Owners of large gardens need to water beds 90 m from the tap without dragging loose coils of hose about. They need a hose reel cart: a two-wheeled garden cart that stores the hose on a hand-cranked drum and stays connected to the tap while in use. One adult pulls off the length wanted, waters with the rest still wound, then winds it back evenly without handling muddy hose. The cart is rolled over lawn and gravel, goes through a garden gate, and stands outdoors all season in sun, rain and mud.

It is a mid-priced product. Cost matters, but buyers expect it to outlast the cheapest carts. Planned volume is 30,000 a year. Processes and suppliers are open.

| Need | Target or limit |
|---|---|
| Hose stored (13 mm bore, 18 mm outside) | at least 90 m |
| Wound hose, full of water | 30 kg, nothing bends permanently |
| Water supply | 2 to 6 bar, no leak while the drum turns |
| Connection to feed hose and to wound hose | garden click system, 15.8 mm nipple |
| Narrowest waterway | at least 8 mm |
| Force at the crank, with 45 N of drag on the outermost layer | at most 60 N |
| Evenness of winding | hose led across at least 80% of the drum's width |
| Changing the hose | with couplings up to 36 mm across left on |
| Overall width, depth, height | at most 650, 780, 1,200 mm |
| Empty mass | at most 13 kg |
| Standing, full or empty | upright on a 10 degree slope |
| Weather | sun, rain and mud, without rust-through or brittle plastics |

# The design

**1. Loads hidden in the brief**

- Full hose: 30 kg, so about 300 N on the drum.
- Winding: 60 N on a 210 mm crank gives 12.6 Nm.
- Tight first layer: 12.6 Nm / 0.108 m = 117 N of hose tension. Hose turning 120 degrees over a core bar presses 1.73 × 117 N, and 15 turns make 3.0 kN on each bar. This governs the core, not the weight.
- Water thrust: 6 bar on a 21.6 mm seal bore is 366 mm² × 0.6 MPa = 220 N.
- Rolling: (12.1 + 30) kg × 9.81 / 2 = 207 N a wheel.

**2. Ninety metres between two flanges**

The drum is 285 mm wide inside and 480 mm across, on a core of about 100 mm radius. A layer takes 15 turns. Seven layers average 1.0 m a turn: 15 × 7 × 1.0 = 105 m. Six would hold only 85 m. The seventh ends at 229.5 mm radius, inside the 240 mm rim.

A wider drum is the alternative. Crank, supports and inlet take 294 mm of the width, so the 650 mm limit allows 356 mm, or 19 turns. That saves one layer, 36 mm of diameter, but leaves no room at the gate. I keep the narrower drum.

**3. An open steel drum**

Each flange has six 14 × 1.5 mm tube spokes in a 60 mm hub ring, with a 6 mm wire hoop on each face of their flattened tips. It weighs about 1.3 kg. A plain 1 mm steel disc weighs 1.4 kg, still needs a stiff centre and rim, and traps mud.

Three cross arms, pressed from 2 mm S355, form the core. Alone they would see an estimated 275 MPa under the 3.0 kN wrap. A second tight layer adds 100 N × 1.73 × 15 = 2.6 kN and would take them to 275 × 5.6 / 3.0 = 513 MPa, past 355 MPa. So a three-armed core plate of 4 mm S355 is welded into them at mid-length. It halves their span, which quarters the stress, and its edges stay 6 mm below the hose that spans the gaps.

**4. One moulding a side holds everything in line**

Each support is a ribbed PP-GF30 moulding with the bearing seat, tube sockets, axle sleeve, wheel arch and mud ledge. A fully welded tube frame would need a bearing seat, an axle seat and a mudguard welded on each side and lined up in a jig. At 30,000 a year the moulds are the better spend.

Handle (25 × 1.2 mm tube), bow (20 × 1.2 mm) and support make a closed triangle. Tipping the full cart takes about 413 N × 0.22 m / 0.95 m = 96 N at the handle. Half of that on a 287 mm lever above the bow joint gives 13.8 Nm, or 27 MPa in the handle. The bows also guard the drum and act as skids when the cart is laid down. A clamp block in two halves joins handle and bow.

**5. Water through a turning axis**

The inlet spigot stands still and the elbow turns with the drum. One greased 16.9 × 2.7 mm O-ring seals between them. The elbow guides the spigot on both sides of the ring with 0.1 mm of radial play. A fork on the support stops the spigot turning but lets it float 0.6 mm, so play in the drum bearings does not reach the seal.

The 220 N thrust stays inside the drum: the spigot's collar bears on a PTFE washer in the hub, to which the elbow is screwed. Friction there is 220 N × 0.08 × 14.8 mm = 0.26 Nm. On the drum bearing's face, at a larger radius and without PTFE, it would be several times that.

**6. Cranking without lash**

The drive is direct. The crank sits on a 22 mm hexagon with a 2 degree taper. The shaft stops 2.5 mm short of the crank's floor, so the axial screw draws the taper tight. Hub and drive shaft are saddled over the spokes and screwed to all six: 12.6 Nm / (6 × 0.042 m) = 50 N a screw. Their 38 mm journals run in 38.4 mm acetal bearings.

**7. Laying the hose evenly**

A guide slides on two rails, moved by the free hand. A reversing screw driven by the crank would free that hand, but adds a gear train and a grooved shaft in the mud. The guide travels 257 mm between the blocks. Six 24 mm acetal balls leave a 42 mm passage. The hose rolls on them to about 45 degrees off the guide's axis forward or back, and about 25 degrees sideways, where it runs between two balls; then it slides on the flared mouth.

**8. Wheels for lawn and gravel**

The wheels are 206 mm across and 41 mm wide, PP with a TPE tyre moulded on. They turn on a 12 mm axle. The load stands 22.5 mm outside the support: 207 N × 22.5 mm / 170 mm³ = 27 MPa.

**9. How each family is made**

- Handle, bows, foot: tube, punched and draw-bent at one radius a piece, 25 µm of zinc. Rails and cross tube: sawn, same zinc.
- Drum: sawn rings, punched and flattened spokes, rolled hoops, pressed arms, punched core plate; jig-welded, then powder coated before any plastic is fitted.
- Supports, blocks, guide, wheels, covers, guard, grip, end cap: injection moulded, with draft and cored-out walls. PP is UV-stabilised; the guide is ASA.
- Hub and elbow: PBT-GF30. Drive shaft and fork: PA6-GF30. Spigot and bearings: acetal. Water threads are finished in the mould.
- Crank: die-cast aluminium, with the grip-pin hole counterbored and tapped.
- Grip pin: cold headed. Axle: turned from bright bar.
- Bought: tap connectors with washers and O-rings, rotary O-ring, PTFE washer, balls, screws, bolts, nuts, axle washers, clips, the foot's rubber sleeves.

**10. Order of assembly**

1. Weld both flanges. Weld the cross arms round the core plate, join the flanges with them, and coat.
2. Build washer, spigot, O-ring and elbow into the hub. Screw the hub to the drum, fit the inner connector, then screw on the drive shaft.
3. Park the end cap on the left support, which the drum will cover. Fit the bearings in the supports and close these over drum and cross tube. Push in the foot, then clip and glue its sleeves on.
4. Build the guide, slide it on the rails, and add the inner block halves and handle. Lower this into the supports.
5. Fit axle, bows and outer block halves, then the bolts and frame screws. The two foot screws go in from inside, between the spokes.
6. Fit wheels, washers, clips and covers.
7. Fit fork and outer connector, then the crank with its guard and grip. Leak-test while turning.

**11. Check against the brief**

- Hose: met, about 105 m in neat layers.
- 30 kg load: not met yet if all seven layers stay tight, since the hub rings would bend. The weight alone is carried easily. The layers' tensions, from 117 N down to 58 N, add up to 574 N if none slackens under the next, and press 574 N × 1.73 × 15 = 14.9 kN on each cross arm. With the core plate that gives 275 × 14.9 / 3.0 / 4 = 341 MPa against 355 MPa, which is close. Each arm of the plate takes five eighths of the load, 9.3 kN, and should buckle only at about 15 kN. Each arm end sends the remaining 2.8 kN down a spoke into a 2 mm hub ring. Three such loads bend the ring with 0.19 × 2.8 kN × 29 mm = 15 Nm, or about 1,100 MPa on its 14 mm³, so it would yield. It needs a wall of at least 4 mm, thickened outward, which isn't in the model yet.
- 6 bar while turning: to be tested. O-ring squeeze is 14.8% centred, and 11% and 19% on opposite sides at the end of the play.
- Click connections: met at both ends.
- Waterway: met, 9 mm in the connectors.
- Crank force: 59 N by the sum, to be measured. Hose drag alone needs 45 N × 0.22 m / 0.21 m = 47 N; bearings, washer and seal add 12 N, which is a guess. A 190 mm crank would need about 65 N, and a 206 mm one would only just meet the limit. The price of 210 mm is that the hand drops to 227 mm above the ground.
- Evenness: met, 257 / 285 = 90%.
- Couplings: met, 42 mm passage.
- Size: met, 579 × 692 × 1,064 mm, and 708 mm deep while the crank points back.
- Mass: met, 12.1 kg.
- Slope: met for tipping when full, probably missed when empty, since the cart can slide. The foot touches 155 mm behind the drum's axis, which is 437 mm up, so a full drum tips at nearly 20 degrees. A bare steel foot may slide on smooth paving. With the wheels downhill the foot carries about 35% of the full cart's weight and 23% of the empty one's, and needs a friction of 0.174 / 0.35 = 0.50 and 0.174 / 0.23 = 0.76. So its bar stands on two split rubber sleeves, outside its two drains, to be tested wet. The instructions have the cart parked foot downhill, where 0.3 is enough, but the brief allows either way round. Wet rubber on paving commonly gives 0.5 to 0.7, so the empty cart with its wheels downhill will probably slide. It needs a wheel lock, which isn't in the model yet.
- Weather: to be tested, above all for rust inside the spokes, which powder hardly reaches, and for plastics aged by sun.
- Cost: not costed.
- Outlasting the cheapest carts: not shown; seal, bearings and crank need an endurance run.

Trade-offs, of which I accept all but the first:

- A level pull of about 30 N tips or skids the empty upright cart, so the user steadies it or lays it on its bows. Winding drags 45 N and takes both hands, so upright it needs the user's shoe on the foot's bar, the hose running off over the wheels, and the instructions say so. This stays open: the buyer has yet to say whether it will do. If not, the wheels must stand further ahead and lock.
- A level hose rubs the upright guide's mouth, and rubs a rail if wound the wrong way.
- There is no brake, so an empty drum's crank may sink.
- The drum's end play, nominally 0.75 mm each way, depends on the welding and bending jigs.

Open points: the release waits for a wheel lock, thicker hub rings, the buyer's answer on steadying the cart, and tests of

- the core under seven tight layers and the force at the crank, since a failure changes tools
- the grip of the foot's sleeves on wet paving, without which the cart can roll off or fall

design.py (build123d, millimetres) builds the pieces and their assembly, and ends with product, the parts list, where each made piece names the folder of its shop programs. Its other words: bodies: what moves as one, the first standing still; joins: how the copies of a body hold; joints: a tree, each at 0 in the pose drawn; holds_by: the pair that keeps a setting, or hand, or load; stops: copies that meet at the end of a range; rolls: how it runs on the floor; order: each copy with the way it comes from, and how far; show: about six seconds of the product at work; slack: loose by nature, but captive; along: threaded on before the wire is fixed; carries: the load of its use; yearly: how many are made in a year; spec: the ratings, loads, sizes and flows of such a product. Part 1 of 2:

FILE: design.py
"""Hose reel cart: a cranked drum with a rotary water inlet, on a wheeled tube frame with a sliding hose guide."""
import math
from functools import cache

from build123d import *


DRAFT, WALL, THIN, RIB, ROOT_R = 0.6, 3, 2.5, 1.6, 0.7  # of the mouldings
SCREW_D, PILOT, CLEAR, BOSS_D, WELL_D = 4.2, 3.3, 4.5, 8.6, 9  # tapping screws 4.2 and their holes
BOLT_HOLE, FIT, FLUTES = 5.5, 0.3, 36

# Frame. Places on it are (back, up): across and along the leaning line of handle and foot, level with the drum.
LEAN, DRUM_Z, DRUM_AT, TUBE_X = 15, 437, (-40, 0), 200
HANDLE_D, TUBE_D, TUBE_WALL = 25, 20, 1.2
HANDLE_R, BEND_R = 100, 60
HANDLE_TOP, HANDLE_END, FOOT_END, BLOCK_UP = 625, -29.5, -33.5, 338
FOOT_SCREW, HANDLE_SCREWS, BEARING_SCREW = -103, (0, 60), 23
DRAIN_D, DRAIN_X = 5, 90  # two drains under the foot's bar
SOLE_D, SOLE_SLIT, SOLE_LONG, SOLE_AT = 26, 17, 40, 118  # the bar's rubber sleeves, outside the drains
BOW_REACH, BOW_ANGLE, BOW_LEG, BOW_END = 506, 45, 507, -59
BOW_SOCKET, BOW_SCREW, MOUTH = 100, 47, (9.1, 10.3)
SLEEVE = (0, 12, 38, 56, 84, BOW_SOCKET + 0.3)  # the depths at which the socket's saddles and straps take turns
FRAME = Pos(0, 0, DRUM_Z) * Rot(LEAN, 0, 0) * Pos(0, -DRUM_AT[0], 0)
FOOT_BAR = (SOLE_D / 2 - FRAME.position.Z) / math.cos(math.radians(LEAN))
BOW_MOUTH = Pos(-BOW_REACH, BLOCK_UP) * Rot(0, 0, -BOW_ANGLE) * Pos(BOW_LEG, 0)

# Supports. Their heights, like those of all pieces on the drum's and the wheels' axes, count from the cart's middle.
SUPPORT_TOP, SUPPORT_HEEL, SOCKET_HALF, AXLE_AHEAD, WHEEL_R = 84, -160, 19, 234, 103
SUPPORT = [(SOCKET_HALF, SUPPORT_TOP), (-SOCKET_HALF, SUPPORT_TOP), (-371, -206), (-371, -277), (-340, -283),
           (-SOCKET_HALF, SUPPORT_HEEL), (SOCKET_HALF, SUPPORT_HEEL)]  # back and underside
SUPPORT_IN, SUPPORT_OUT, LEG_OUT, ARCH_OUT, LEDGE_OUT, RIB_TIP = 175, 216, 211, 200.5, 232, 177
LEDGE_R, RAMP_R = (112, 128), (274, 305)  # the ledge is thick enough for a core
AXLE_AT = tuple((FRAME.inverse() * Pos(0, -AXLE_AHEAD, WHEEL_R)).position)[1:]
SEAT_D, SEAT_HOLE, CROSS_TUBE_END, HANDLE_BED = 44, 33, 187, 12
FOOT_RIBS, LEG_RIBS = (-42, -70, FOOT_SCREW, -135), range(18, -283, -50)
PEG_AT, CAP_D, CAP_IN, CAP_OUT, LOOP_R, LOOP_CORD, LOOP_TURN = (-42, -100), 31, 161.5, 174.5, 25, 4.4, 120
CAP_BORE, CAP_MOUTH = 15.4, 183  # a sleeve in the cap grips the nipple or the peg

# Rail blocks and hose guide
BLOCK = [(-79, -13), (-17, -36), (17, -36), (51, -13), (51, 13), (17, 36), (-17, 36), (-79, 13)]
BLOCK_HALF, SEAM, BOLTS, HEAD_SINK, NUT_SINK = 16.5, 0.2, (0, -68), 2, 3
SADDLE_UP, SADDLE_HALF, BOLT_BOSS = 19, 16.5, 13.5
RAIL_MID, RAIL_HALF, RAIL_END = -6, 40, 197
GUIDE_HALF, GUIDE_FRONT, GUIDE_BACK, GUIDE_CORNER = 55, -73, 66, 32
GUIDE_TOP, GUIDE_BASE, GUIDE_RIDGE, RIDGE_FOOT, GUIDE_UP, GUIDE_TILT = 17, 14, 9, 54, 29.5, 4
THROAT_R, THROAT_DRAFT, THROAT_FLARE, BALL_D, BALL_RING, BALLS = 29, 3, 6, 24, 33, 6
HOOK_X, HOOK_W, HOOK_TIP, HOOK_RIBS = 37.5, 11, 3, 3
GUIDE_SCREWS = [(s * x, y) for s in (-1, 1) for x, y in ((20, -59), (21, 49))]

# Drum
FLANGE_X, HOOP_R, HOOP_WIRE, SPOKES, ARMS, DRUM_TURN = 150, 237, 6, 6, 3, -3
SPOKE_D, SPOKE_WALL, SPOKE_ROOT, SPOKE_TIP, SPOKE_FLAT, SPOKE_HOLE = 14, 1.5, 27, 239, 10, 14.2
RING_D, RING_WALL, RING_W = 60, 2, 21  # the ring stays clear of both dishes, which seat on the spokes alone
SHEET, ARM_END, ARM_HALF, ARM_LIP, ARM_CORNER, CORE_R, CROWN = 2, 151, 40, 80.5, 89, 98.5, 5
BEAD_Y, BEAD_END, BEAD_R, BEAD_UP = 16, 137, 10, 107
CORE_PLATE, PLATE_ARM = 4, [(0, 25), (70, 25), (80, 38.2), (87, 38.2), (94.9, 28)]  # thickness, and half an arm's outline
COLLAR_IN, HUB_WEB, JOURNAL_END, JOURNAL_D, END_PLAY, BEARING_RIBS = 153.5, 161, 200, 38, 0.75, 6
DISH_R, BRIM_R, BRIM_OUT, HUB_SCREW = 36, 49, FLANGE_X + SPOKE_D / 2 + THIN, 42
BEARING_IN, BEARING_END, EAR_SEAT = HUB_WEB + WALL + END_PLAY, JOURNAL_END - 1, RIB_TIP - 3.5
EAR = Vector(-DRUM_AT[0], BEARING_SCREW)

# Crank
CRANK_R, CRANK_TURN, CRANK_BOSS, CRANK_W, CRANK_GATE = 210, 153, 61, (43, 30), (12, 2.8)
BOSS_IN, CRANK_IN, CRANK_STEP, CRANK_OUT, CRANK_RAMP, CRANK_BEAD = 220, 227, 237.5, 248, (146, 170), 4.5
KNOB_D, KNOB_IN = 35, 137.5
HEX_AF, HEX_DRAFT, HEX_AT, HEX_FLOOR, CRANK_WEB = 22, 2, 210, 238, 4
SHAFT_BOSS, SHAFT_END = 218, HEX_FLOOR - 2.5  # the shaft stops short of the floor, so the screw draws the taper tight
CRANK_WALL, CRANK_RIBS, PIN_BOSS, GUARD_SCREW = 4, range(60, 157, 32), 16, 185
GUARD_R, GUARD_OUT = 46, 249.5
GRIP_IN, GRIP_SEAM, GRIP_OUT, GRIP_D = 251, 315, 322, (29.5, 26)
PIN_D, PIN_SEAT, PIN_LONG, PIN_THREAD, PIN_PITCH, PIN_THREAD_LONG = 10, 250.5, 65, 8, 1.25, 16
PIN_HEAD, PIN_SOCKET, GRIP_PLAY = (16, 5.5), (6, 3.5), 1.2
RELIEF_D, RELIEF_DEEP = 8.2, 2.5  # the crank takes the pin's unthreaded neck, so that its shoulder seats

# Water. Threads G 3/4 (ISO 228); the nipple has the garden quick-connect profile.
G34, G34_PITCH, G34_ANGLE, THREAD_FROM, ENGAGED, THREAD_DEEP, LEAD_IN = 26.44, 1.814, 55, 3, 11, 12, 2
NUT_D, NUT_LONG, NIPPLE_D, NIPPLE_LONG, NIPPLE_BORE, NIPPLE_SEAL = 33, 16.5, 15.8, 40.5, 9, 35.6
NIPPLE_AT, WASHER = 216.5, (24, 15, 3)
ELBOW_AT, ELBOW_ANGLE, ELBOW_TURN, BRANCH, BRANCH_BORE = 140.5, 45, 72, 16, 18.5
NECK_D, ELBOW_D, ELBOW_END, ELBOW_FLANGE, BANDS = 24.5, 27.4, 191, (52, 4), (158, 188)
ELBOW_SCREWS = [(s * 12, t * 17.5) for s in (-1, 1) for t in (-1, 1)]
SEAL, SEAL_BORE, SEAL_AT, GLAND = (16.9, 2.7), 21.6, 170, (2.3, 3.6)
SPIGOT_TIP, SPIGOT_PLAY, SQUARE = 156, 0.1, 21.5  # the elbow guides the spigot on both sides of the seal
# Water pushes the spigot outward. Its collar bears on a PTFE washer inside the hub, so the frame takes none of it
THRUST, THRUST_AT, COLLAR_AT = (32, 27, 2), JOURNAL_END - WALL, ELBOW_END + 0.5
FORK, FORK_IN, FORK_PLAY, FORK_SCREWS = (72, 40), 211, 0.6, ((0, -28), (0, 28))  # it only keeps the spigot from turning

# Wheels
TYRE_IN, TYRE_OUT, RIM_R = 202.5, 243.5, 72
TREAD_CROWN, TREAD_REPEATS, TREAD_ROWS, TREAD_ROW, GROOVE = 260, 28, 6, 7.5, (1.1, 0.9)
WHEEL_RIBS, NAVE_BORE, TYRE_WEBS, TYRE_WEB, POCKET_R = 8, 12.2, 40, 4.2, (76, 97)
AXLE_D, AXLE_END, CHAMFER, NAVE_IN, NAVE_OUT, CLIP_AT, CLIP_GROOVE = 12, 239, 0.8, 201, 232, 235, (9, 1.15)
COVER_R, COVER_IN, COVER_TOP = 33.2, 230, 250
TABS, TAB_W, TAB_ROOT, SLIT, BARB, BARB_AT = 4, 10, 242, 1.5, 0.9, 233
TYRE_MID = (TYRE_IN + TYRE_OUT) / 2
RIM = [(RIM_R, TYRE_IN), (RIM_R + 1, TYRE_MID - 1), (RIM_R + 1, TYRE_MID + 1), (RIM_R, TYRE_OUT)]  # its crown keys the tyre


def slope(height, angle=DRAFT):
    """What a drafted wall leans over that height."""
    return abs(height) * math.tan(math.radians(angle))


def turned(*outline, rounds=()):
    """A closed outline of (radius, height), turned about Z. rounds: (corner's number, radius)."""
    with BuildPart() as body:
        with BuildSketch(Plane.XZ) as section:
            Polygon(*outline, align=None)
            for corner, radius in rounds:
                fillet(section.vertices().sort_by_distance(outline[corner])[0], radius)
        revolve()
    return body.part


def post(at, d, start, end, angle=DRAFT):
    """A drafted boss or hole along Z, d across at start and wider toward end."""
    return Pos(*at) * turned((0, start), (d / 2, start), (d / 2 + slope(end - start, angle), end), (0, end))


def rod(start, end, d):
    way = Vector(end) - Vector(start)
    return Solid.make_cylinder(d / 2, way.length, Plane(start, z_dir=way))


def rib(a, b, tip, root, thick=RIB, angle=DRAFT):
    """A drafted rib from a to b, that thick at the height of its tip."""
    way, foot = Vector(b) - Vector(a), thick / 2 + slope(root - tip, angle)
    with BuildPart() as body:
        with BuildSketch(Plane(a, x_dir=Vector(0, 0, 1).cross(way), z_dir=way)):
            Polygon((-thick / 2, tip), (thick / 2, tip), (foot, root), (-foot, root), align=None)
        extrude(amount=way.length, dir=way.normalized())
    return body.part


def bent_tube(corners, radius, d):
    with BuildPart() as tube:
        with BuildLine() as path:
            FilletPolyline(*corners, radius=radius)
        with BuildSketch(Plane(corners[0], z_dir=Vector(corners[1]) - Vector(corners[0]))):
            Circle(d / 2)
            Circle(d / 2 - TUBE_WALL, mode=Mode.SUBTRACT)
        sweep(path=path.line)
    return tube.part


def sleeve(d, bore, long):
    with BuildPart() as tube:
        with BuildSketch():
            Circle(d / 2)
            Circle(bore / 2, mode=Mode.SUBTRACT)
        extrude(amount=long)
    return tube.part


def by_bow(deep, aside=0):
    """A place on the support, measured from the mouth of the bow's socket."""
    return tuple((BOW_MOUTH * Pos(deep, aside)).position)[:2]


HANDLE_PATH = [(-TUBE_X, 0, HANDLE_END), (-TUBE_X, 0, HANDLE_TOP), (TUBE_X, 0, HANDLE_TOP), (TUBE_X, 0, HANDLE_END)]
FOOT_PATH = [(-TUBE_X, 0, FOOT_END), (-TUBE_X, 0, FOOT_BAR), (TUBE_X, 0, FOOT_BAR), (TUBE_X, 0, FOOT_END)]
BOW_PATH = [(BOW_END, BLOCK_UP, 0), (-BOW_REACH, BLOCK_UP, 0), (*by_bow(BOW_SOCKET), 0)]
OUTER_SCREWS = [*((0, up) for up in HANDLE_SCREWS), by_bow(BOW_SCREW)]  # driven from outside into the tubes' walls
SOCKET_FLOOR = (HANDLE_END + FOOT_END) / 2
SOCKETS = [(SOCKET_FLOOR + WALL / 2, SUPPORT_TOP + 50, HANDLE_D), (SOCKET_FLOOR - WALL / 2, SUPPORT_HEEL - 50, TUBE_D)]


def make_handle():
    with BuildPart() as handle:
        add(bent_tube(HANDLE_PATH, HANDLE_R, HANDLE_D))
        with Locations((0, 0, BLOCK_UP)):
            Cylinder(BOLT_HOLE / 2, 3 * TUBE_X, rotation=(0, 90, 0), mode=Mode.SUBTRACT)
        with Locations(*[(x, 0, up) for x in (-TUBE_X - HANDLE_D / 2, TUBE_X + HANDLE_D / 2) for up in HANDLE_SCREWS]):
            Cylinder(PILOT / 2, HANDLE_D, rotation=(0, 90, 0), mode=Mode.SUBTRACT)
    return handle.part


def make_foot():
    with BuildPart() as foot:
        add(bent_tube(FOOT_PATH, BEND_R, TUBE_D))
        with Locations((0, 0, FOOT_SCREW)):
            Cylinder(PILOT / 2, 2 * TUBE_X, rotation=(0, 90, 0), mode=Mode.SUBTRACT)
        with Locations(*[(x, 0, FOOT_BAR - TUBE_D / 2) for x in (-DRAIN_X, DRAIN_X)]):
            Cylinder(DRAIN_D / 2, TUBE_D, mode=Mode.SUBTRACT)
    return foot.part


def make_foot_sleeve():
    """A slit length of rubber profile. It clips onto the foot's bar from below."""
    with BuildPart() as sole:
        add(sleeve(SOLE_D, TUBE_D, SOLE_LONG))
        Box(SOLE_SLIT, SOLE_D, 3 * SOLE_LONG, align=(Align.CENTER, Align.MIN, Align.CENTER), mode=Mode.SUBTRACT)
    return sole.part


def make_bow():
    with BuildPart() as bow:
        add(bent_tube(BOW_PATH, BEND_R, TUBE_D))
        with Locations((BOLTS[1], BLOCK_UP)):
            Hole(BOLT_HOLE / 2)
        with Locations(by_bow(BOW_SCREW)):  # through both walls, so that one bow serves either side
            Hole(PILOT / 2)
    return bow.part


def make_rail():
    return sleeve(TUBE_D, TUBE_D - 2 * TUBE_WALL, 2 * RAIL_END)


def make_cross_tube():
    return sleeve(TUBE_D, TUBE_D - 2 * TUBE_WALL, 2 * CROSS_TUBE_END)


@cache
def support_body(inset, inlet):
    """The support as a solid, or the room inside it: a wheel arch, the mud ledge, a slim leg and a thicker head."""
    under, over = LEDGE_R[0] + inset, LEDGE_R[1] - inset
    with BuildPart() as body:
        with BuildSketch(Plane.XY.offset(SUPPORT_IN)) as outline:
            Polygon(*SUPPORT, align=None)
            offset(amount=-inset, kind=Kind.INTERSECTION)
            fillet(outline.vertices(), 4.5 - inset)
        extrude(amount=LEDGE_OUT - SUPPORT_IN + 1, taper=1)
        with Locations(AXLE_AT):
            add(turned((0, ARCH_OUT - inset), (under, ARCH_OUT - inset), (under + 3, LEDGE_OUT - inset),
                       (over - 3, LEDGE_OUT - inset), (over, LEG_OUT - inset), (RAMP_R[0], LEG_OUT - inset),
                       (RAMP_R[1], SUPPORT_OUT - inset), (600, SUPPORT_OUT - inset), (600, 0), (0, 0),
                       rounds=[(1, 4 + inset), (2, 1.5), (3, 1.5), (4, 6 + inset), (5, 80), (6, 80)]), mode=Mode.INTERSECT)
        walls = [face for face in body.faces() if face.bounding_box().min.Z < RIB_TIP]
        fillet([edge for wall in walls for edge in wall.edges() if edge.bounding_box().min.Z > RIB_TIP], ROOT_R)
        if inlet:  # a recess for the spigot's fork
            with BuildSketch(Plane.XY.offset(FORK_IN - inset)), Locations(DRUM_AT):
                SlotOverall(*(size + FIT + 2 * inset for size in FORK), rotation=90)
            extrude(amount=3 * WALL, taper=-1, mode=Mode.SUBTRACT)
    return body.part


def support_ribs():
    """The ends of the ribs: ladders for handle and foot, rays from the bearing's seat and a grid down the leg."""
    axle, seat = ((BOW_MOUTH.inverse() * Pos(at)).position for at in (AXLE_AT, DRUM_AT))
    return [((0, SUPPORT_TOP), (0, SUPPORT_HEEL)), ((-SOCKET_HALF, SOCKET_FLOOR), (-SOCKET_HALF, SUPPORT_HEEL)),
            ((SOCKET_HALF, HANDLE_SCREWS[1] - 7), (-3 * SOCKET_HALF, HANDLE_SCREWS[1] + 21)),
            *[((SOCKET_HALF, up), (-SOCKET_HALF, up)) for up in FOOT_RIBS],
            *[(DRUM_AT, end) for end in ((0, BEARING_SCREW), (SOCKET_HALF, 0), by_bow(0, seat.Y), by_bow(seat.X, LEG_RIBS[-2]))],
            (by_bow(axle.X, seat.Y), AXLE_AT), (by_bow(BOW_SOCKET + 2, LEG_RIBS[0]), by_bow(BOW_SOCKET + 2, LEG_RIBS[-3])),
            *[(by_bow(-35, aside), by_bow(181.5 - aside, aside)) for aside in LEG_RIBS]]


def trough(start, end, d, toward):
    """A drafted trough along the bow's socket, round about the tube and open toward that height."""
    r, deep = d / 2, toward - TUBE_X
    lean = slope(deep, 1.5)
    with BuildPart() as body:
        with BuildSketch(Plane.YZ):
            with BuildLine():
                bed = ThreePointArc((-r, TUBE_X), (0, TUBE_X - math.copysign(r, deep)), (r, TUBE_X))
                Polyline(bed @ 1, (r + slope(deep), toward), (-r - slope(deep), toward), bed @ 0)
            make_face()
        extrude(amount=2 * BOW_SOCKET, both=True)
        with BuildSketch(Plane.XZ):
            Polygon((start + lean, TUBE_X - deep), (end - lean, TUBE_X - deep), (end + lean, toward), (start - lean, toward), align=None)
        extrude(amount=d, both=True, mode=Mode.INTERSECT)
    return BOW_MOUTH * body.part


def bow_sleeve():
    """The bow's socket, with its floor. Saddles over the tube and straps under it take turns, so it needs no slanting core."""
    saddles = list(zip(SLEEVE[::2], SLEEVE[1::2]))
    with BuildPart() as socket:
        add(trough(1, SLEEVE[-1] + WALL + FIT, TUBE_D + FIT + 2 * WALL, SUPPORT_OUT))
        add([trough(start, end, TUBE_D + FIT, SUPPORT_IN) for start, end in saddles], mode=Mode.SUBTRACT)
        with BuildSketch(Plane.XY.offset(TUBE_X)):  # the saddles' corners are cored out
            for start, end in saddles:
                with Locations(*[BOW_MOUTH * Pos((start + end) / 2, aside) for aside in (-5.3, 5.3)]):
                    Rectangle(end - start - 2 * RIB, 8.5)
            with Locations(by_bow(BOW_SCREW)):
                Circle(BOSS_D / 2 - FIT, mode=Mode.SUBTRACT)
        extrude(amount=SUPPORT_OUT - TUBE_X, taper=1.5, mode=Mode.SUBTRACT)
    return socket.part


def bow_windows():
    """The windows in the outer face through which the straps are moulded."""
    return [trough(start, end, TUBE_D + FIT, SUPPORT_OUT) for start, end in zip(SLEEVE[1::2], SLEEVE[2::2])]


def bow_hole():
    """The bow's hole in the front wall. Its slide draws upward like the handle's, which makes it oval."""
    back, up = by_bow(WALL)
    with BuildPart() as hole:
        with BuildSketch(Plane.XZ.offset(TUBE_D - up)), Locations((back, TUBE_X)):
            Ellipse(*MOUTH)
        extrude(amount=-2 * SUPPORT_TOP)
        add(support_body(WALL, False), mode=Mode.SUBTRACT)
    return hole.part

def support(inlet):
    bosses = [(0, BEARING_SCREW), (0, FOOT_SCREW)]
    with BuildPart() as room:
        add(support_body(WALL, inlet))
        add([rib(a, b, RIB_TIP, LEDGE_OUT) for a, b in support_ribs()], mode=Mode.SUBTRACT)
        add(rib((SOCKET_HALF, SOCKET_FLOOR), (-SOCKET_HALF - 2, SOCKET_FLOOR), RIB_TIP, SUPPORT_OUT, WALL + 0.2), mode=Mode.SUBTRACT)
        add(rib((0, SOCKET_FLOOR), (0, SUPPORT_TOP), TUBE_X + TUBE_D / 2, SUPPORT_OUT, HANDLE_BED), mode=Mode.SUBTRACT)
        add(bow_sleeve(), mode=Mode.SUBTRACT)
        add([post(at, BOSS_D, RIB_TIP, TUBE_X) for at in bosses], mode=Mode.SUBTRACT)
        add([post(at, d + 2 * THIN, SUPPORT_IN, SUPPORT_OUT) for at, d in ((DRUM_AT, SEAT_D), (AXLE_AT, TUBE_D))],
            mode=Mode.SUBTRACT)
    with BuildPart() as side:
        add(support_body(0, inlet))
        add(room.part, mode=Mode.SUBTRACT)
        add([rod((0, floor, TUBE_X), (0, mouth, TUBE_X), d + FIT) for floor, mouth, d in SOCKETS], mode=Mode.SUBTRACT)
        add([*bow_windows(), bow_hole()], mode=Mode.SUBTRACT)
        add([post(at, PILOT - FIT, TUBE_X, SUPPORT_IN) for at in bosses], mode=Mode.SUBTRACT)
        add([post(at, CLEAR - FIT, TUBE_X, SUPPORT_OUT) for at in OUTER_SCREWS], mode=Mode.SUBTRACT)
        add(post(DRUM_AT, SEAT_D + 0.2, SUPPORT_IN, (FORK_IN if inlet else SUPPORT_OUT) - WALL, -DRAFT), mode=Mode.SUBTRACT)
        add(post(AXLE_AT, TUBE_D + FIT, CROSS_TUBE_END, SUPPORT_IN), mode=Mode.SUBTRACT)
        with Locations(DRUM_AT):
            Hole(SEAT_HOLE / 2)
        with Locations(AXLE_AT):  # the axle's sleeve has a lead-in, and is cored round from behind the wheel
            add([post((0, 0), AXLE_D + 0.2, ARCH_OUT, CROSS_TUBE_END), post((0, 0), AXLE_D, CROSS_TUBE_END + THIN, CROSS_TUBE_END, 45)],
                mode=Mode.SUBTRACT)
            add(turned((8.6, CROSS_TUBE_END + WALL), (10.4, CROSS_TUBE_END + WALL), (10.7, ARCH_OUT), (8.3, ARCH_OUT)),
                mode=Mode.SUBTRACT)
        if inlet:
            with Locations(DRUM_AT):
                add([post(at, BOSS_D, FORK_IN - 13, FORK_IN - WALL) for at in FORK_SCREWS])
                add([post(at, PILOT, FORK_IN, FORK_IN - 11, -DRAFT) for at in FORK_SCREWS], mode=Mode.SUBTRACT)
            add(post(PEG_AT, NIPPLE_D + 2 * WALL, CAP_MOUTH, SUPPORT_IN), mode=Mode.SUBTRACT)
            add(post(PEG_AT, NIPPLE_D, SUPPORT_IN, SUPPORT_OUT - WALL))  # the end cap's peg stays inside the rim
            add(post(PEG_AT, NIPPLE_D - WALL, SUPPORT_IN, SUPPORT_OUT - WALL, -DRAFT), mode=Mode.SUBTRACT)
    return side.part


def make_right_support():
    return support(inlet=False)


def make_left_support():
    return mirror(support(inlet=True), Plane.XY)


def block_room(wall):
    with BuildPart() as room:
        with BuildSketch():
            Polygon(*BLOCK, align=None)
            offset(amount=-wall, kind=Kind.INTERSECTION)
        extrude(amount=BLOCK_HALF - wall, taper=1)
    return room.part


def block_tubes():
    return [rod((0, -99, 0), (0, 99, 0), HANDLE_D), rod((BOW_END - 99, 0, 0), (BOW_END, 0, 0), TUBE_D)]

def block_half(inner):
    """Half of the clamp that joins handle and bow. The inner half has the sockets of the rails."""
    (nose, _), (_, high) = BLOCK[0], BLOCK[5]
    rails = [(RAIL_MID + s * RAIL_HALF, 0) for s in (-1, 1)]
    with BuildPart() as room:
        add(block_room(THIN))
        add([rib((-SADDLE_HALF, up), (SADDLE_HALF, up), 0, BLOCK_HALF) for up in (-SADDLE_UP, SADDLE_UP)], mode=Mode.SUBTRACT)
        add([rib((back, -high), (back, high), 0, BLOCK_HALF) for back in (-SADDLE_HALF, SADDLE_HALF)], mode=Mode.SUBTRACT)
        fillet(room.edges().filter_by_position(Axis.Z, 1, BLOCK_HALF), ROOT_R)
        add([post((back, 0), BOLT_BOSS, 0, BLOCK_HALF) for back in BOLTS], mode=Mode.SUBTRACT)
        if inner:
            add([post(at, TUBE_D + 4.6, 0, BLOCK_HALF) for at in rails], mode=Mode.SUBTRACT)
        else:  # a rib shuts the bow's end
            add(rib((BOW_END + 1.2, -high), (BOW_END + 1.2, high), 0, BLOCK_HALF), mode=Mode.SUBTRACT)
    with BuildPart() as half:
        with BuildSketch() as outline:
            Polygon(*BLOCK, align=None)
            fillet(outline.vertices(), 2)
        extrude(amount=BLOCK_HALF, taper=1)
        fillet(half.edges().group_by(Axis.Z)[-1], 1.2)
        add([rod((0, -high - 1, 0), (0, high + 1, 0), HANDLE_D + 4), rod((nose - 1, 0, 0), (nose + 1, 0, 0), TUBE_D + 4)])
        add(room.part, mode=Mode.SUBTRACT)
        add(block_tubes(), mode=Mode.SUBTRACT)
        split(bisect_by=Plane.XY.offset(SEAM))
        with BuildSketch(Plane.XY.offset(BLOCK_HALF)), Locations(*[(back, 0) for back in BOLTS]):
            RegularPolygon(4.1, 6, major_radius=False) if inner else Circle(5)
        extrude(amount=-(NUT_SINK if inner else HEAD_SINK), mode=Mode.SUBTRACT)
        with Locations(*[(back, 0) for back in BOLTS]):
            Hole(BOLT_HOLE / 2)
        if inner:
            add([post(at, TUBE_D + FIT, TUBE_X - RAIL_END, BLOCK_HALF) for at in rails], mode=Mode.SUBTRACT)
    return half.part


def make_inner_block():
    return block_half(inner=True)


def make_outer_block():
    return block_half(inner=False)


def guide_body(high, ridge, inset):
    """Half of the guide as a solid, or the room inside it, standing on the seam."""
    right = [(GUIDE_HALF - GUIDE_CORNER, GUIDE_FRONT), (GUIDE_HALF, GUIDE_FRONT + GUIDE_CORNER), (GUIDE_HALF, GUIDE_BACK)]
    top, foot = high - inset, RIDGE_FOOT + inset * 0.7
    with BuildPart() as body:
        with BuildSketch() as outline:
            Polygon(*right, *[(-x, y) for x, y in reversed(right)], align=None)
            offset(amount=-inset, kind=Kind.INTERSECTION)
            fillet(outline.vertices(), 5 - inset)
        extrude(amount=top + ridge, taper=2)
        if ridge:  # a finger ridge stays along the back
            with BuildSketch(Plane.YZ) as scoop:
                Polygon((-99, top), (foot, top), (foot + 6, top + 2 * ridge), (-99, top + 2 * ridge), align=None)
                fillet(scoop.vertices(), 1.5 + inset)
            extrude(amount=GUIDE_HALF, both=True, mode=Mode.SUBTRACT)
            fillet(body.edges().group_by(Axis.Z)[-1].sort_by(Axis.Y)[0], 3.6 - inset)
        if not inset:
            rim = [e for f in body.faces() if 0 < f.normal_at().Z < 0.1 for e in f.edges() if e.bounding_box().min.Z > 1]
            fillet(rim, 3)
        add(post((0, 0), 2 * (THROAT_R + inset), 0, high, THROAT_DRAFT), mode=Mode.SUBTRACT)
        fillet(body.edges(Select.LAST).sort_by(Axis.Z)[-1], (THROAT_FLARE if ridge else 3) - inset)
    return body.part


def guide_shell(high, ridge=0):
    """A hollow half, with a cage for each ball and a window through which it stands into the throat."""
    cage = BALL_D + 2 * FIT
    with BuildPart() as room:
        add(guide_body(high, ridge, THIN))
        with PolarLocations(BALL_RING, BALLS, 90):
            add(turned((cage / 2 + FIT, 0), (cage / 2 + FIT + RIB, 0), (cage / 2 + 2.1, high), (cage / 2 + 0.1, high)),
                mode=Mode.SUBTRACT)
            add(rib((cage / 2 + 1, 0), (GUIDE_HALF, 0), 0, high + ridge), mode=Mode.SUBTRACT)  # backs the cage against the hose
    with BuildPart() as shell:
        add(guide_body(high, ridge, 0))
        add(room.part, mode=Mode.SUBTRACT)
        with PolarLocations(BALL_RING, BALLS, 90):
            Sphere(cage / 2, mode=Mode.SUBTRACT)
    return shell.part


def make_guide_top():
    with BuildPart() as top:
        add(guide_shell(GUIDE_TOP, GUIDE_RIDGE))
        with PolarLocations(BALL_RING, BALLS, 90):  # a rib holds each ball down
            add(rib((-2, 0), (BALL_D / 2 + 1.5, 0), BALL_D / 2 + 0.5, GUIDE_TOP - THIN))
        add([post(at, BOSS_D, 0, GUIDE_TOP - THIN) for at in GUIDE_SCREWS])
        add([post(at, PILOT, 0, GUIDE_TOP - THIN, -DRAFT) for at in GUIDE_SCREWS], mode=Mode.SUBTRACT)
    return top.part


def hook(drop):
    """A ribbed hook round a rail that lies along X through the origin. It hangs from the height drop and opens toward +Y."""
    def lug(wide, radius):
        with BuildPart() as block:
            with BuildSketch(Plane.YZ) as section:
                Polygon((-radius, -radius), (HOOK_TIP, -radius), (HOOK_TIP, drop), (-radius - 0.5, drop), align=None)
                fillet(section.vertices().sort_by_distance((-radius, -radius))[0], radius)
            extrude(amount=wide, both=True)
            add(rib((0, -TUBE_D), (0, TUBE_D), -radius - 1, drop + 1, wide), mode=Mode.INTERSECT)
        return block.part

    inside = TUBE_D / 2 + FIT
    with BuildPart() as claw:
        add(lug(HOOK_W - 1, inside + WALL))
        with Locations((0, -inside - FIT, 2)):
            Box(2 * HOOK_W, TUBE_D, drop, align=(Align.CENTER, Align.MIN, Align.MIN), mode=Mode.SUBTRACT)
        with GridLocations((HOOK_W - RIB) / (HOOK_RIBS - 1), 0, HOOK_RIBS, 1):
            add(lug(RIB, inside + WALL + 1.2))
        with BuildSketch(Plane.YZ):
            SlotCenterPoint((inside, 0), (0, 0), 2 * inside)
        extrude(amount=HOOK_W, both=True, mode=Mode.SUBTRACT)
    return claw.part


GUIDE = Rot(GUIDE_TILT, 0, 0) * Pos(0, 0, GUIDE_UP)
GUIDE_RAILS = {s: (GUIDE.inverse() * Pos(0, s * RAIL_HALF, 0)).position for s in (-1, 1)}


def make_guide_base():
    with BuildPart() as base:
        add(guide_shell(GUIDE_BASE).mirror(Plane.XY))
        add([post(at, WELL_D + 4, 0, THIN - GUIDE_BASE) for at in GUIDE_SCREWS])
        add([post(at, WELL_D, -THIN, -GUIDE_BASE) for at in GUIDE_SCREWS], mode=Mode.SUBTRACT)
        with Locations(*GUIDE_SCREWS):
            Hole(CLEAR / 2)
        for s, rail in GUIDE_RAILS.items():
            with Locations(*[Pos(x, rail.Y, rail.Z) * Rot(0, 0, 90 - 90 * s) for x in (-HOOK_X, HOOK_X)]):
                add(hook(1 - GUIDE_BASE - rail.Z))
    return base.part


def make_hoop():
    with BuildPart() as hoop:
        Torus(HOOP_R, HOOP_WIRE / 2)
    return hoop.part


def make_spoke():
    flat, neck = SPOKE_TIP - SPOKE_FLAT, SPOKE_TIP - SPOKE_FLAT - 1.2 * SPOKE_D
    wide = math.pi * (SPOKE_D - SPOKE_WALL) / 2 + SPOKE_WALL
    with BuildPart() as spoke:
        add(rod((SPOKE_ROOT, 0, 0), (neck, 0, 0), SPOKE_D))
        with BuildSketch(Plane.YZ.offset(flat)):
            SlotOverall(wide, 2 * SPOKE_WALL)
        extrude(amount=SPOKE_FLAT)
        for inset, mode in ((0, Mode.ADD), (SPOKE_WALL, Mode.SUBTRACT)):
            with BuildSketch(Plane.YZ.offset(neck)):
                Circle(SPOKE_D / 2 - inset)
            with BuildSketch(Plane.YZ.offset(flat)):
                SlotOverall(wide - 2 * inset, max(2 * (SPOKE_WALL - inset), 0.1))
            loft(mode=mode)
        add(rod((SPOKE_ROOT, 0, 0), (neck, 0, 0), SPOKE_D - 2 * SPOKE_WALL), mode=Mode.SUBTRACT)
        with Locations((HUB_SCREW, 0)):  # for the hub's screw; the welding jig holds the spoke by it
            Hole(PILOT / 2)
    return spoke.part


def make_hub_ring():
    with BuildPart() as ring:
        Cylinder(RING_D / 2, RING_W)
        Hole(RING_D / 2 - RING_WALL)
        with PolarLocations(RING_D / 2, SPOKES):
            Cylinder(SPOKE_HOLE / 2, SPOKE_D, rotation=(0, 90, 0), mode=Mode.SUBTRACT)
    return ring.part


@cache
def arm_form(inset):
    """What lies under the cross arm's outer or inner skin: a pan with a crowned back and two sunk beads. Its end walls are."""
    with BuildPart() as form:
        for x, top in ((-ARM_END - 14, CORE_R), (0, CORE_R + CROWN), (ARM_END + 14, CORE_R)):
            with BuildSketch(Plane.YZ.offset(x)):
                with BuildLine():
                    back = ThreePointArc((ARM_HALF + 3, ARM_CORNER), (0, top), (-ARM_HALF - 3, ARM_CORNER))
                    Polyline(back @ 1, (-ARM_HALF - 3, 0), (ARM_HALF + 3, 0), back @ 0)
                make_face()
                offset(amount=-inset, kind=Kind.INTERSECTION)
        loft()
        with BuildSketch(Plane.XY.offset(ARM_LIP - 12)):
            RectangleRounded(2 * (ARM_END + 2 - inset), 2 * (ARM_HALF + 2 - inset), 12 - inset)
        extrude(amount=ARM_HALF, taper=5, mode=Mode.INTERSECT)
        fillet(form.faces().sort_by(Axis.Z)[-1].edges(), 5 - inset)
        bead = BEAD_R + inset
        with BuildPart(mode=Mode.PRIVATE) as groove:
            with BuildSketch():
                SlotCenterToCenter(2 * (BEAD_END - BEAD_R), 2 * bead)
                split(bisect_by=Plane.XZ)
            revolve(axis=Axis.X)
        with Locations(*[Pos(0, y, BEAD_UP) * Rot(-90, 0, 0) for y in (-BEAD_Y, BEAD_Y)]):
            add(groove.part, mode=Mode.SUBTRACT)
        fillet([e for f in form.faces() for w in f.inner_wires() for e in w.edges()], 4.5 - inset)
    return form.part


def make_cross_arm():
    with BuildPart() as arm:
        add(arm_form(0))
        with BuildSketch(Plane.XY.offset(ARM_LIP)):
            Rectangle(3 * ARM_END, 3 * ARM_HALF)
            with Locations((-FLANGE_X - 10, 0), (FLANGE_X + 10, 0)):  # forks for the spokes
                SlotOverall(20 + SPOKE_D, SPOKE_D + FIT, mode=Mode.SUBTRACT)
        extrude(amount=CORE_R, mode=Mode.INTERSECT)
        add(arm_form(SHEET), mode=Mode.SUBTRACT)
    return arm.part


def make_core_plate():
    """It halves the cross arms' span. Each tip stands inside one, welded to its walls and under its beads."""
    with BuildPart() as plate:
        with BuildSketch(), PolarLocations(0, ARMS):
            Polygon(*[(x, -y) for x, y in PLATE_ARM], *reversed(PLATE_ARM), align=None)
        extrude(amount=CORE_PLATE / 2, both=True)
    return plate.part


def hub_dish():
    """What hub and drive shaft share: a journal, and a dish over the hub ring whose brim is screwed onto the spokes."""
    face, under, r = HUB_WEB + WALL, BRIM_OUT - WALL, JOURNAL_D / 2
    with BuildPart() as dish:
        add(turned((0, HUB_WEB), (DISH_R - WALL, HUB_WEB), (DISH_R - THIN, under), (BRIM_R, under), (BRIM_R, BRIM_OUT),
                   (DISH_R + 0.5, BRIM_OUT), (DISH_R, face), (r, face), (r - slope(JOURNAL_END - face), JOURNAL_END), (0, JOURNAL_END),
                   rounds=[(1, ROOT_R), (5, ROOT_R), (6, THIN), (7, ROOT_R), (8, 1.5)]))
        with PolarLocations(0, SPOKES):  # a saddle on each spoke keys it to the drum
            add(rib((DISH_R - 2, 0), (BRIM_R - 1, 0), under - THIN, under, SPOKE_D))
            add(rod((RING_D / 2, 0, FLANGE_X), (BRIM_R + 1, 0, FLANGE_X), SPOKE_D), mode=Mode.SUBTRACT)
        with PolarLocations(HUB_SCREW, SPOKES):
            add(post((0, 0), CLEAR, FLANGE_X, BRIM_OUT, 0), mode=Mode.SUBTRACT)
    return dish.part


def hub_bore(z):
    """The radius inside the hub at that height."""
    return THRUST[0] / 2 + 0.2 + slope(THRUST_AT - z)


def elbow_flange():
    """The flange that holds the elbow on the hub, drafted toward both sides."""
    wide, thick = ELBOW_FLANGE
    with BuildPart() as flange:
        with BuildSketch(Plane.XZ), Locations((0, COLLAR_IN - thick / 2)):
            Rectangle(2 * wide, thick)
        extrude(amount=wide, both=True, taper=DRAFT)
        add(post((0, 0), wide, ELBOW_AT, ELBOW_END, 0), mode=Mode.INTERSECT)
    return flange.part


def make_hub():
    tip = COLLAR_IN - 1
    with BuildPart() as hub:
        add([hub_dish(), post((0, 0), JOURNAL_D, tip, HUB_WEB)])
        with Locations(Rot(0, 0, ELBOW_TURN)):
            add([post(at, BOSS_D, tip, HUB_WEB) for at in ELBOW_SCREWS])
            add([elbow_flange(), *[post(at, PILOT, HUB_WEB + WALL + 1, tip) for at in ELBOW_SCREWS]], mode=Mode.SUBTRACT)
        add(turned((0, tip), (hub_bore(tip), tip), (hub_bore(THRUST_AT), THRUST_AT), (THRUST[1] / 2 + FIT, THRUST_AT),
                   (THRUST[1] / 2 + FIT, JOURNAL_END), (0, JOURNAL_END)), mode=Mode.SUBTRACT)
    return hub.part


def make_bearing():
    rim, web, ear = RING_D / 2, BEARING_IN + THIN, (EAR.length, 0)
    with BuildPart() as bearing:
        add([post((0, 0), RING_D, BEARING_IN, SUPPORT_IN), post(ear, WELL_D + 2 * THIN, BEARING_IN, SUPPORT_IN),
             rib((0, 0), ear, BEARING_IN, SUPPORT_IN, WELL_D + 4), post(ear, WELL_D + 4, RIB_TIP, SUPPORT_IN)])
        add(post((0, 0), SEAT_D, SUPPORT_IN, BEARING_END, -DRAFT))  # sleeve and coring
        add([turned((SEAT_D / 2 + 0.5, web), (rim - THIN, web), (rim - THIN + 0.1, SUPPORT_IN), (SEAT_D / 2 + 0.4, SUPPORT_IN),
                    rounds=[(0, ROOT_R), (1, ROOT_R)]), post(ear, WELL_D, EAR_SEAT, BEARING_IN),
             rib((rim - 2 * THIN, 0), (EAR.length - WELL_D / 2 - 2, 0), web, SUPPORT_IN, WELL_D - 1)], mode=Mode.SUBTRACT)
        with PolarLocations(0, BEARING_RIBS, 180 / BEARING_RIBS):
            add(rib((SEAT_D / 2 - 1, 0), (rim - 1, 0), SUPPORT_IN, web))
        add([post((0, 0), JOURNAL_D + 0.4, HUB_WEB + WALL, JOURNAL_END, -DRAFT), post((0, 0), JOURNAL_D, BEARING_IN + 1, BEARING_IN, 45)],
            mode=Mode.SUBTRACT)
        add(post(ear, CLEAR, BEARING_IN, RIB_TIP, 0), mode=Mode.SUBTRACT)
    return bearing.part


def hexagon(end):
    """The tapered hexagon on which the crank seats without play."""
    with BuildPart() as drive:
        with BuildSketch(Plane.XY.offset(JOURNAL_END)):
            RegularPolygon(HEX_AF / 2 + slope(HEX_AT - JOURNAL_END, HEX_DRAFT), 6, major_radius=False)
        extrude(amount=end - JOURNAL_END, taper=HEX_DRAFT)
    return drive.part


def make_drive_shaft():
    """The right hub in one piece with the crank's shaft. Its fluted end stands into the drum."""
    bore, shoulder = KNOB_D / 2 - 2, JOURNAL_END - 3.5
    with BuildPart() as shaft:
        add([hub_dish(), post((0, 0), KNOB_D, KNOB_IN, HUB_WEB), Rot(0, 0, CRANK_TURN) * hexagon(SHAFT_END)])
        fillet(shaft.edges().filter_by(GeomType.LINE).filter_by_position(Axis.Z, JOURNAL_END - 0.1, JOURNAL_END + 0.1), 1.5)
        with PolarLocations(KNOB_D / 2 + 0.3, FLUTES, 180 / FLUTES):
            add(post((0, 0), 1.5, COLLAR_IN, KNOB_IN, 1), mode=Mode.SUBTRACT)
        add(turned((0, KNOB_IN), (bore, KNOB_IN), (bore - slope(shoulder - KNOB_IN), shoulder), (8, shoulder), (7.4, SHAFT_END - WALL),
                   (5.7, SHAFT_END - WALL), (5.5, SHAFT_BOSS), (0, SHAFT_BOSS), rounds=[(2, 1), (3, 3), (4, ROOT_R), (5, ROOT_R)]),
            mode=Mode.SUBTRACT)
        add(post((0, 0), 4.6, SHAFT_END, HEX_AT, -DRAFT), mode=Mode.SUBTRACT)  # pilot for a tapping screw 5.5
    return shaft.part


def crank_outline(inset):
    root, tip = (w / 2 - inset for w in CRANK_W)
    with BuildSketch() as outline:
        Polygon((0, -root), (CRANK_R + tip, -tip), (CRANK_R + tip, tip), (0, root), align=None)
        fillet(outline.vertices().group_by(Axis.X)[-1], tip - 0.5)
    return outline.sketch


def crank_arm(inset):
    """The arm as a solid, or the channel inside it. Its end steps down under the guard."""
    with BuildPart() as arm:
        extrude(Pos(0, 0, CRANK_IN) * crank_outline(inset), CRANK_OUT - CRANK_IN - inset, taper=HEX_DRAFT)
        with BuildSketch(Plane.XZ), Locations((-inset / 5, -inset)):
            Polygon((CRANK_RAMP[0], CRANK_OUT), (CRANK_RAMP[1], CRANK_STEP), (2 * CRANK_R, CRANK_STEP), (2 * CRANK_R, CRANK_OUT),
                    align=None)
        extrude(amount=CRANK_BOSS, both=True, mode=Mode.SUBTRACT)
        add(post((0, 0), CRANK_BOSS - 3 + inset, CRANK_IN, CRANK_OUT, HEX_DRAFT if inset else -HEX_DRAFT), mode=Mode.SUBTRACT)
    return arm.part

def crank_casting():
    r, under, cast = CRANK_BOSS / 2, CRANK_OUT - WALL, HEX_DRAFT
    with BuildPart() as room:
        add(crank_arm(CRANK_WALL))
        add([rib((x, -r), (x, r), CRANK_IN, CRANK_OUT, 2, cast) for x in CRANK_RIBS], mode=Mode.SUBTRACT)
        fillet([edge for edge in room.edges() if edge.center().Z > CRANK_IN + 0.1], 0.8)
        add(post((CRANK_R, 0), PIN_BOSS, CRANK_IN, CRANK_OUT, 3), mode=Mode.SUBTRACT)
    with BuildPart() as crank:
        add(crank_arm(0))
        with Locations((CRANK_RAMP[1], 0)), GridLocations(0, CRANK_W[1] + 1.5, 1, 2):  # a bead on each side at the foot of the ramp
            add(post((0, 0), CRANK_BEAD, CRANK_IN, CRANK_STEP, -cast))
        add(room.part, mode=Mode.SUBTRACT)
        add(turned((0, HEX_AT), (15, HEX_AT), (15.7, under), (r - WALL - 1, under), (r - WALL, BOSS_IN), (r - 0.3, BOSS_IN),
                   (r, CRANK_IN), (r - 0.7, CRANK_OUT), (12, CRANK_OUT), (11, HEX_FLOOR + CRANK_WEB), (0, HEX_FLOOR + CRANK_WEB),
                   rounds=[(2, 1.5), (3, 1.5), (8, 1), (9, 1)]))
        add(post((CRANK_R, 0), PIN_BOSS, PIN_SEAT, CRANK_STEP, cast))
        with Locations((-r - 0.1, 0, CRANK_IN)):  # a flat pad for the gate
            Box(2, *CRANK_GATE, align=(Align.MIN, Align.CENTER, Align.MIN))
        add([hexagon(HEX_FLOOR), post((0, 0), 6, CRANK_OUT, HEX_FLOOR, cast),
             post((GUARD_SCREW, 0), CLEAR, CRANK_STEP, CRANK_IN, 3)], mode=Mode.SUBTRACT)
    return crank.part


def make_crank():
    with BuildPart() as crank:
        add(crank_casting())
        with Locations((CRANK_R, 0, PIN_SEAT)):
            CounterBoreHole(PIN_THREAD / 2, RELIEF_D / 2, RELIEF_DEEP)
    return crank.part


def make_guard():
    disc = GUARD_OUT - THIN
    with BuildPart() as guard:
        for inset, taper, mode in ((-1, 1, Mode.ADD), (1.5, -1, Mode.SUBTRACT)):  # a hollow saddle on the crank's end
            with BuildSketch(Plane.XY.offset(disc)):
                add(crank_outline(inset))
                split(bisect_by=Plane.YZ.offset(CRANK_RAMP[1] + 2 + inset))
            extrude(amount=CRANK_STEP - disc, taper=taper, mode=mode)
        add(Pos(CRANK_R, 0) * turned((0, disc), (GUARD_R, disc), (GUARD_R, GUARD_OUT), (0, GUARD_OUT), rounds=[(2, 1.5)]))
        add(post((GUARD_SCREW, 0), BOSS_D, CRANK_STEP, disc))
        fillet(guard.edges().filter_by_position(Axis.Z, disc - 0.1, disc + 0.1).sort_by(SortBy.LENGTH)[:-1], ROOT_R)
        add(post((CRANK_R, 0), PIN_BOSS + 0.4, GUARD_OUT, CRANK_STEP, HEX_DRAFT), mode=Mode.SUBTRACT)
        add(post((GUARD_SCREW, 0), PILOT, CRANK_STEP, disc + 0.5, -DRAFT), mode=Mode.SUBTRACT)
    return guard.part


def make_grip():
    (wide, slim), sleeve_r = (d / 2 for d in GRIP_D), PIN_D / 2 + THIN
    web, head = (GRIP_IN + GRIP_OUT) / 2, PIN_SEAT + PIN_LONG - GRIP_PLAY
    with BuildPart() as grip:  # a shell on a sleeve, cored from both ends
        add(turned((0, GRIP_IN), (sleeve_r - 0.2, GRIP_IN), (sleeve_r + 0.2, web), (wide - 3, web), (wide - 2.2, GRIP_IN), (wide, GRIP_IN),
                   (slim + 0.4, GRIP_SEAM), (slim + 0.1, GRIP_SEAM), (slim, GRIP_OUT), (slim - 1.8, GRIP_OUT), (slim - 2.2, web + THIN),
                   (sleeve_r + 0.4, web + THIN), (sleeve_r + 0.1, head), (0, head),
                   rounds=[(8, 1.2), *[(corner, ROOT_R) for corner in (2, 3, 10, 11)]]))
        add(post((0, 0), PIN_D + FIT, PIN_SEAT, GRIP_OUT), mode=Mode.SUBTRACT)
    return grip.part


def make_grip_pin():
    top = PIN_LONG + PIN_HEAD[1]
    with BuildPart() as pin:
        add(turned((0, -PIN_THREAD_LONG), (PIN_THREAD / 2, -PIN_THREAD_LONG), (PIN_THREAD / 2, 0), (PIN_D / 2, 0),
                   (PIN_D / 2 + slope(PIN_LONG), PIN_LONG), (PIN_HEAD[0] / 2, PIN_LONG), (PIN_HEAD[0] / 2, top - 0.5), (PIN_HEAD[0] / 2 - 0.5, top), (0, top)))
        with BuildSketch(Plane.XY.offset(top)):
            RegularPolygon(PIN_SOCKET[0] / 2, 6, major_radius=False)
        extrude(amount=-PIN_SOCKET[1], mode=Mode.SUBTRACT)
    return pin.part


@cache
def pipe_thread(start, end, play=0):
    """A moulded G 3/4 thread along Z with chamfered ends, or with play the room for it in the nut."""
    crest, deep, flat = G34 / 2 + play, 0.64 * G34_PITCH, G34_PITCH / 12
    wide = flat + slope(deep + 0.1, G34_ANGLE / 2)
    with BuildPart() as groove:
        with BuildLine() as turn:
            Helix(G34_PITCH, G34_PITCH, crest)
        with BuildSketch(Plane.XZ):
            Polygon((crest - deep, -flat), (crest + 0.1, -wide), (crest + 0.1, wide), (crest - deep, flat), align=None)
        sweep(path=turn.line, is_frenet=True)
    with BuildPart() as stub:
        add(turned((0, start), (crest - 0.8, start), (crest, start + 0.8), (crest, end - 0.8), (crest - 0.8, end), (0, end)))
        for k in range(int(start / G34_PITCH) - 1, int(end / G34_PITCH) + 2):
            add(Pos(0, 0, k * G34_PITCH) * groove.part, mode=Mode.SUBTRACT)
    return stub.part

def swivel(z, under=0):
    """A point of the seal's drafted bore at that height, or so far under it."""
    return SEAL_BORE / 2 + (z - SEAL_AT) * slope(1) - under, z


def make_spigot():
    """The fixed half of the swivel. The O-ring slips over its tip, so no mould seam crosses the gland."""
    shoulder, back, end = SEAL_AT + GLAND[1] / 2, THRUST_AT - THRUST[2], NIPPLE_AT + ENGAGED
    with BuildPart() as spigot:
        add(turned((0, SPIGOT_TIP), swivel(SPIGOT_TIP, GLAND[0] + 0.6), swivel(SPIGOT_TIP + 1.5, GLAND[0]), swivel(shoulder, GLAND[0]),
                   swivel(shoulder, SPIGOT_PLAY), swivel(COLLAR_AT, SPIGOT_PLAY), (THRUST[0] / 2, COLLAR_AT), (THRUST[0] / 2, back), (0, back),
                   rounds=[(3, FIT), (5, ROOT_R)]))
        with BuildSketch(Plane.XY.offset(back)):
            Rectangle(SQUARE, SQUARE)
            Circle(THRUST[1] / 2 - 0.15, mode=Mode.INTERSECT)
        extrude(amount=NIPPLE_AT - back)
        with Locations((0, 0, NIPPLE_AT)):
            add([post((0, 0), SQUARE + 0.5, 0, THREAD_FROM, 0), pipe_thread(THREAD_FROM, ENGAGED)])
        add(turned((0, SPIGOT_TIP), (5.7, SPIGOT_TIP), (5.9, shoulder), (8.2, shoulder + 4), (8.8, end), (0, end)), mode=Mode.SUBTRACT)
    return spigot.part


def make_fork():
    slot = SQUARE + 2 * FORK_PLAY
    with BuildPart() as fork:
        with BuildSketch(Plane.XY.offset(FORK_IN)):
            SlotOverall(*FORK, rotation=90)
            with Locations((slot / 2, 0)):
                RectangleRounded(2 * slot, slot, 3, mode=Mode.SUBTRACT)
            with Locations(*FORK_SCREWS):
                Circle(CLEAR / 2, mode=Mode.SUBTRACT)
        extrude(amount=WALL)
    return fork.part


OUTLET = Pos(0, 0, ELBOW_AT) * Rot(0, 180 - ELBOW_ANGLE, 0)


def elbow_cores():
    """The stepped bore for the spigot, and the branch's mouth. Both cores draw along Z and meet in the branch."""
    step, (pilot, _), mouth = SEAL_AT - GLAND[1] / 2, swivel(ELBOW_AT, GLAND[0] - SPIGOT_PLAY), (OUTLET * Pos(0, 0, BRANCH)).position
    with BuildPart() as passage:
        add([OUTLET * post((0, 0), 2 * pilot + 0.6, -BRANCH, BRANCH - 1, 0), post((0, 0), ELBOW_D, ELBOW_AT + BRANCH, ELBOW_END, 0),
             post((0, 0), 2 * pilot + 1, ELBOW_AT, ELBOW_END, 0)])
    with BuildPart() as long_core:
        add(turned((0, mouth.Z - BRANCH), swivel(mouth.Z - BRANCH, GLAND[0] - SPIGOT_PLAY), swivel(step, GLAND[0] - SPIGOT_PLAY), swivel(step),
                   swivel(ELBOW_END - 2), swivel(ELBOW_END, -0.7), (0, ELBOW_END), rounds=[(3, FIT)]))
        add(passage.part, mode=Mode.INTERSECT)
    with BuildPart() as short_core:
        for up in (-BRANCH, BRANCH):
            r = BRANCH_BORE / 2 - FIT - up * slope(1, 1)
            with BuildSketch(Plane(mouth).offset(up)):
                Ellipse(r * math.cos(math.radians(ELBOW_ANGLE)), r)
        loft()
        add(OUTLET * post((0, 0), BRANCH_BORE, -BRANCH, BRANCH, 0), mode=Mode.INTERSECT)
        add(rib((pilot - 2.6, 0), (pilot - 1.3, 0), ELBOW_AT + 4, mouth.Z - 8, 11.6))  # blunts the two ridges between the cores
    return long_core.part, short_core.part


def make_elbow():
    """The turning half of the swivel, with the outlet. Two bands centre it in the hub."""
    neck, r, back, step = NECK_D / 2, ELBOW_D / 2, COLLAR_IN - ELBOW_FLANGE[1], SEAL_AT - GLAND[1] / 2
    with BuildPart() as elbow:
        add(elbow_flange())
        add(turned((0, ELBOW_AT - neck), (neck, ELBOW_AT - neck), (neck, back - 0.2), (neck + 2, back + FIT), (neck + 2, COLLAR_IN - FIT),
                   (neck, COLLAR_IN + 0.2), (neck, step - 3), (r, step), (r, ELBOW_END), (0, ELBOW_END), rounds=[(1, neck - 0.2), (2, 1), (5, 1)]))
        add([turned((0, z - 2), (hub_bore(z) - 0.1, z - 0.8), (hub_bore(z) - 0.1, z + 0.8), (0, z + 2)) for z in BANDS])
        add([post(at, CLEAR, back, COLLAR_IN, 0) for at in ELBOW_SCREWS], mode=Mode.SUBTRACT)
        with Locations(OUTLET * Pos(0, 0, BRANCH - ENGAGED)):
            add([post((0, 0), NECK_D - 0.7, ENGAGED - BRANCH, THREAD_FROM, 0), pipe_thread(THREAD_FROM, ENGAGED)])
        for core in elbow_cores():
            add(core, mode=Mode.SUBTRACT)
    return elbow.part


def make_nipple():
    r, nut, floor, seat = NIPPLE_D / 2, NUT_D / 2, NUT_LONG - WALL, WASHER[0] / 2 + 0.1
    with BuildPart() as nipple:
        add(turned((G34 / 2 + FIT, 0), (nut - 0.2, 0), (nut, NUT_LONG), (9.8, NUT_LONG + 0.2), (9.8, 20.5), (6.6, 24), (6.6, 29.5), (r, 29.5),
                   (r, NIPPLE_SEAL - 1.6), (5.7, NIPPLE_SEAL - 1.6), (5.7, NIPPLE_SEAL + 1.6), (r, NIPPLE_SEAL + 1.6), (r, NIPPLE_LONG),
                   (NIPPLE_BORE / 2, NIPPLE_LONG), (NIPPLE_BORE / 2 + 0.2, 22), (7, 19), (7.1, floor), (seat, floor),
                   (seat, LEAD_IN), (G34 / 2 + FIT, LEAD_IN), rounds=[(4, 1), (5, 2), (12, 1.5)]))
        with PolarLocations(nut + 0.2, FLUTES, 180 / FLUTES):
            add(post((0, 0), 1.3, NUT_LONG, 0, 1), mode=Mode.SUBTRACT)
        add(pipe_thread(LEAD_IN - 1, THREAD_DEEP, 0.15), mode=Mode.SUBTRACT)
    return nipple.part


def make_flat_washer():
    return sleeve(*WASHER)


def make_end_cap():
    """A soft drip stop for the inlet nipple, with a loop to pull it off by."""
    r, bore, mouth, floor = CAP_D / 2, CAP_BORE / 2, CAP_OUT - LOOP_CORD / 2, CAP_IN + THIN
    with BuildPart() as cap:
        add(turned((0, CAP_IN), (r - 0.5, CAP_IN), (r, mouth), (r - 0.1, CAP_OUT), (r - THIN + 0.1, CAP_OUT), (r - THIN - 0.1, floor),
                   (bore + 2.2, floor), (bore + 2, CAP_MOUTH), (bore + 0.8, CAP_MOUTH), (bore + 0.1, CAP_MOUTH - 1.5), (bore - 0.1, floor),
                   (0, floor), rounds=[(1, 5.5), (5, 2)]))
        with Locations((r + LOOP_R, 0, mouth)):
            Torus(LOOP_R, LOOP_CORD / 2 - 0.1)
    return cap.part
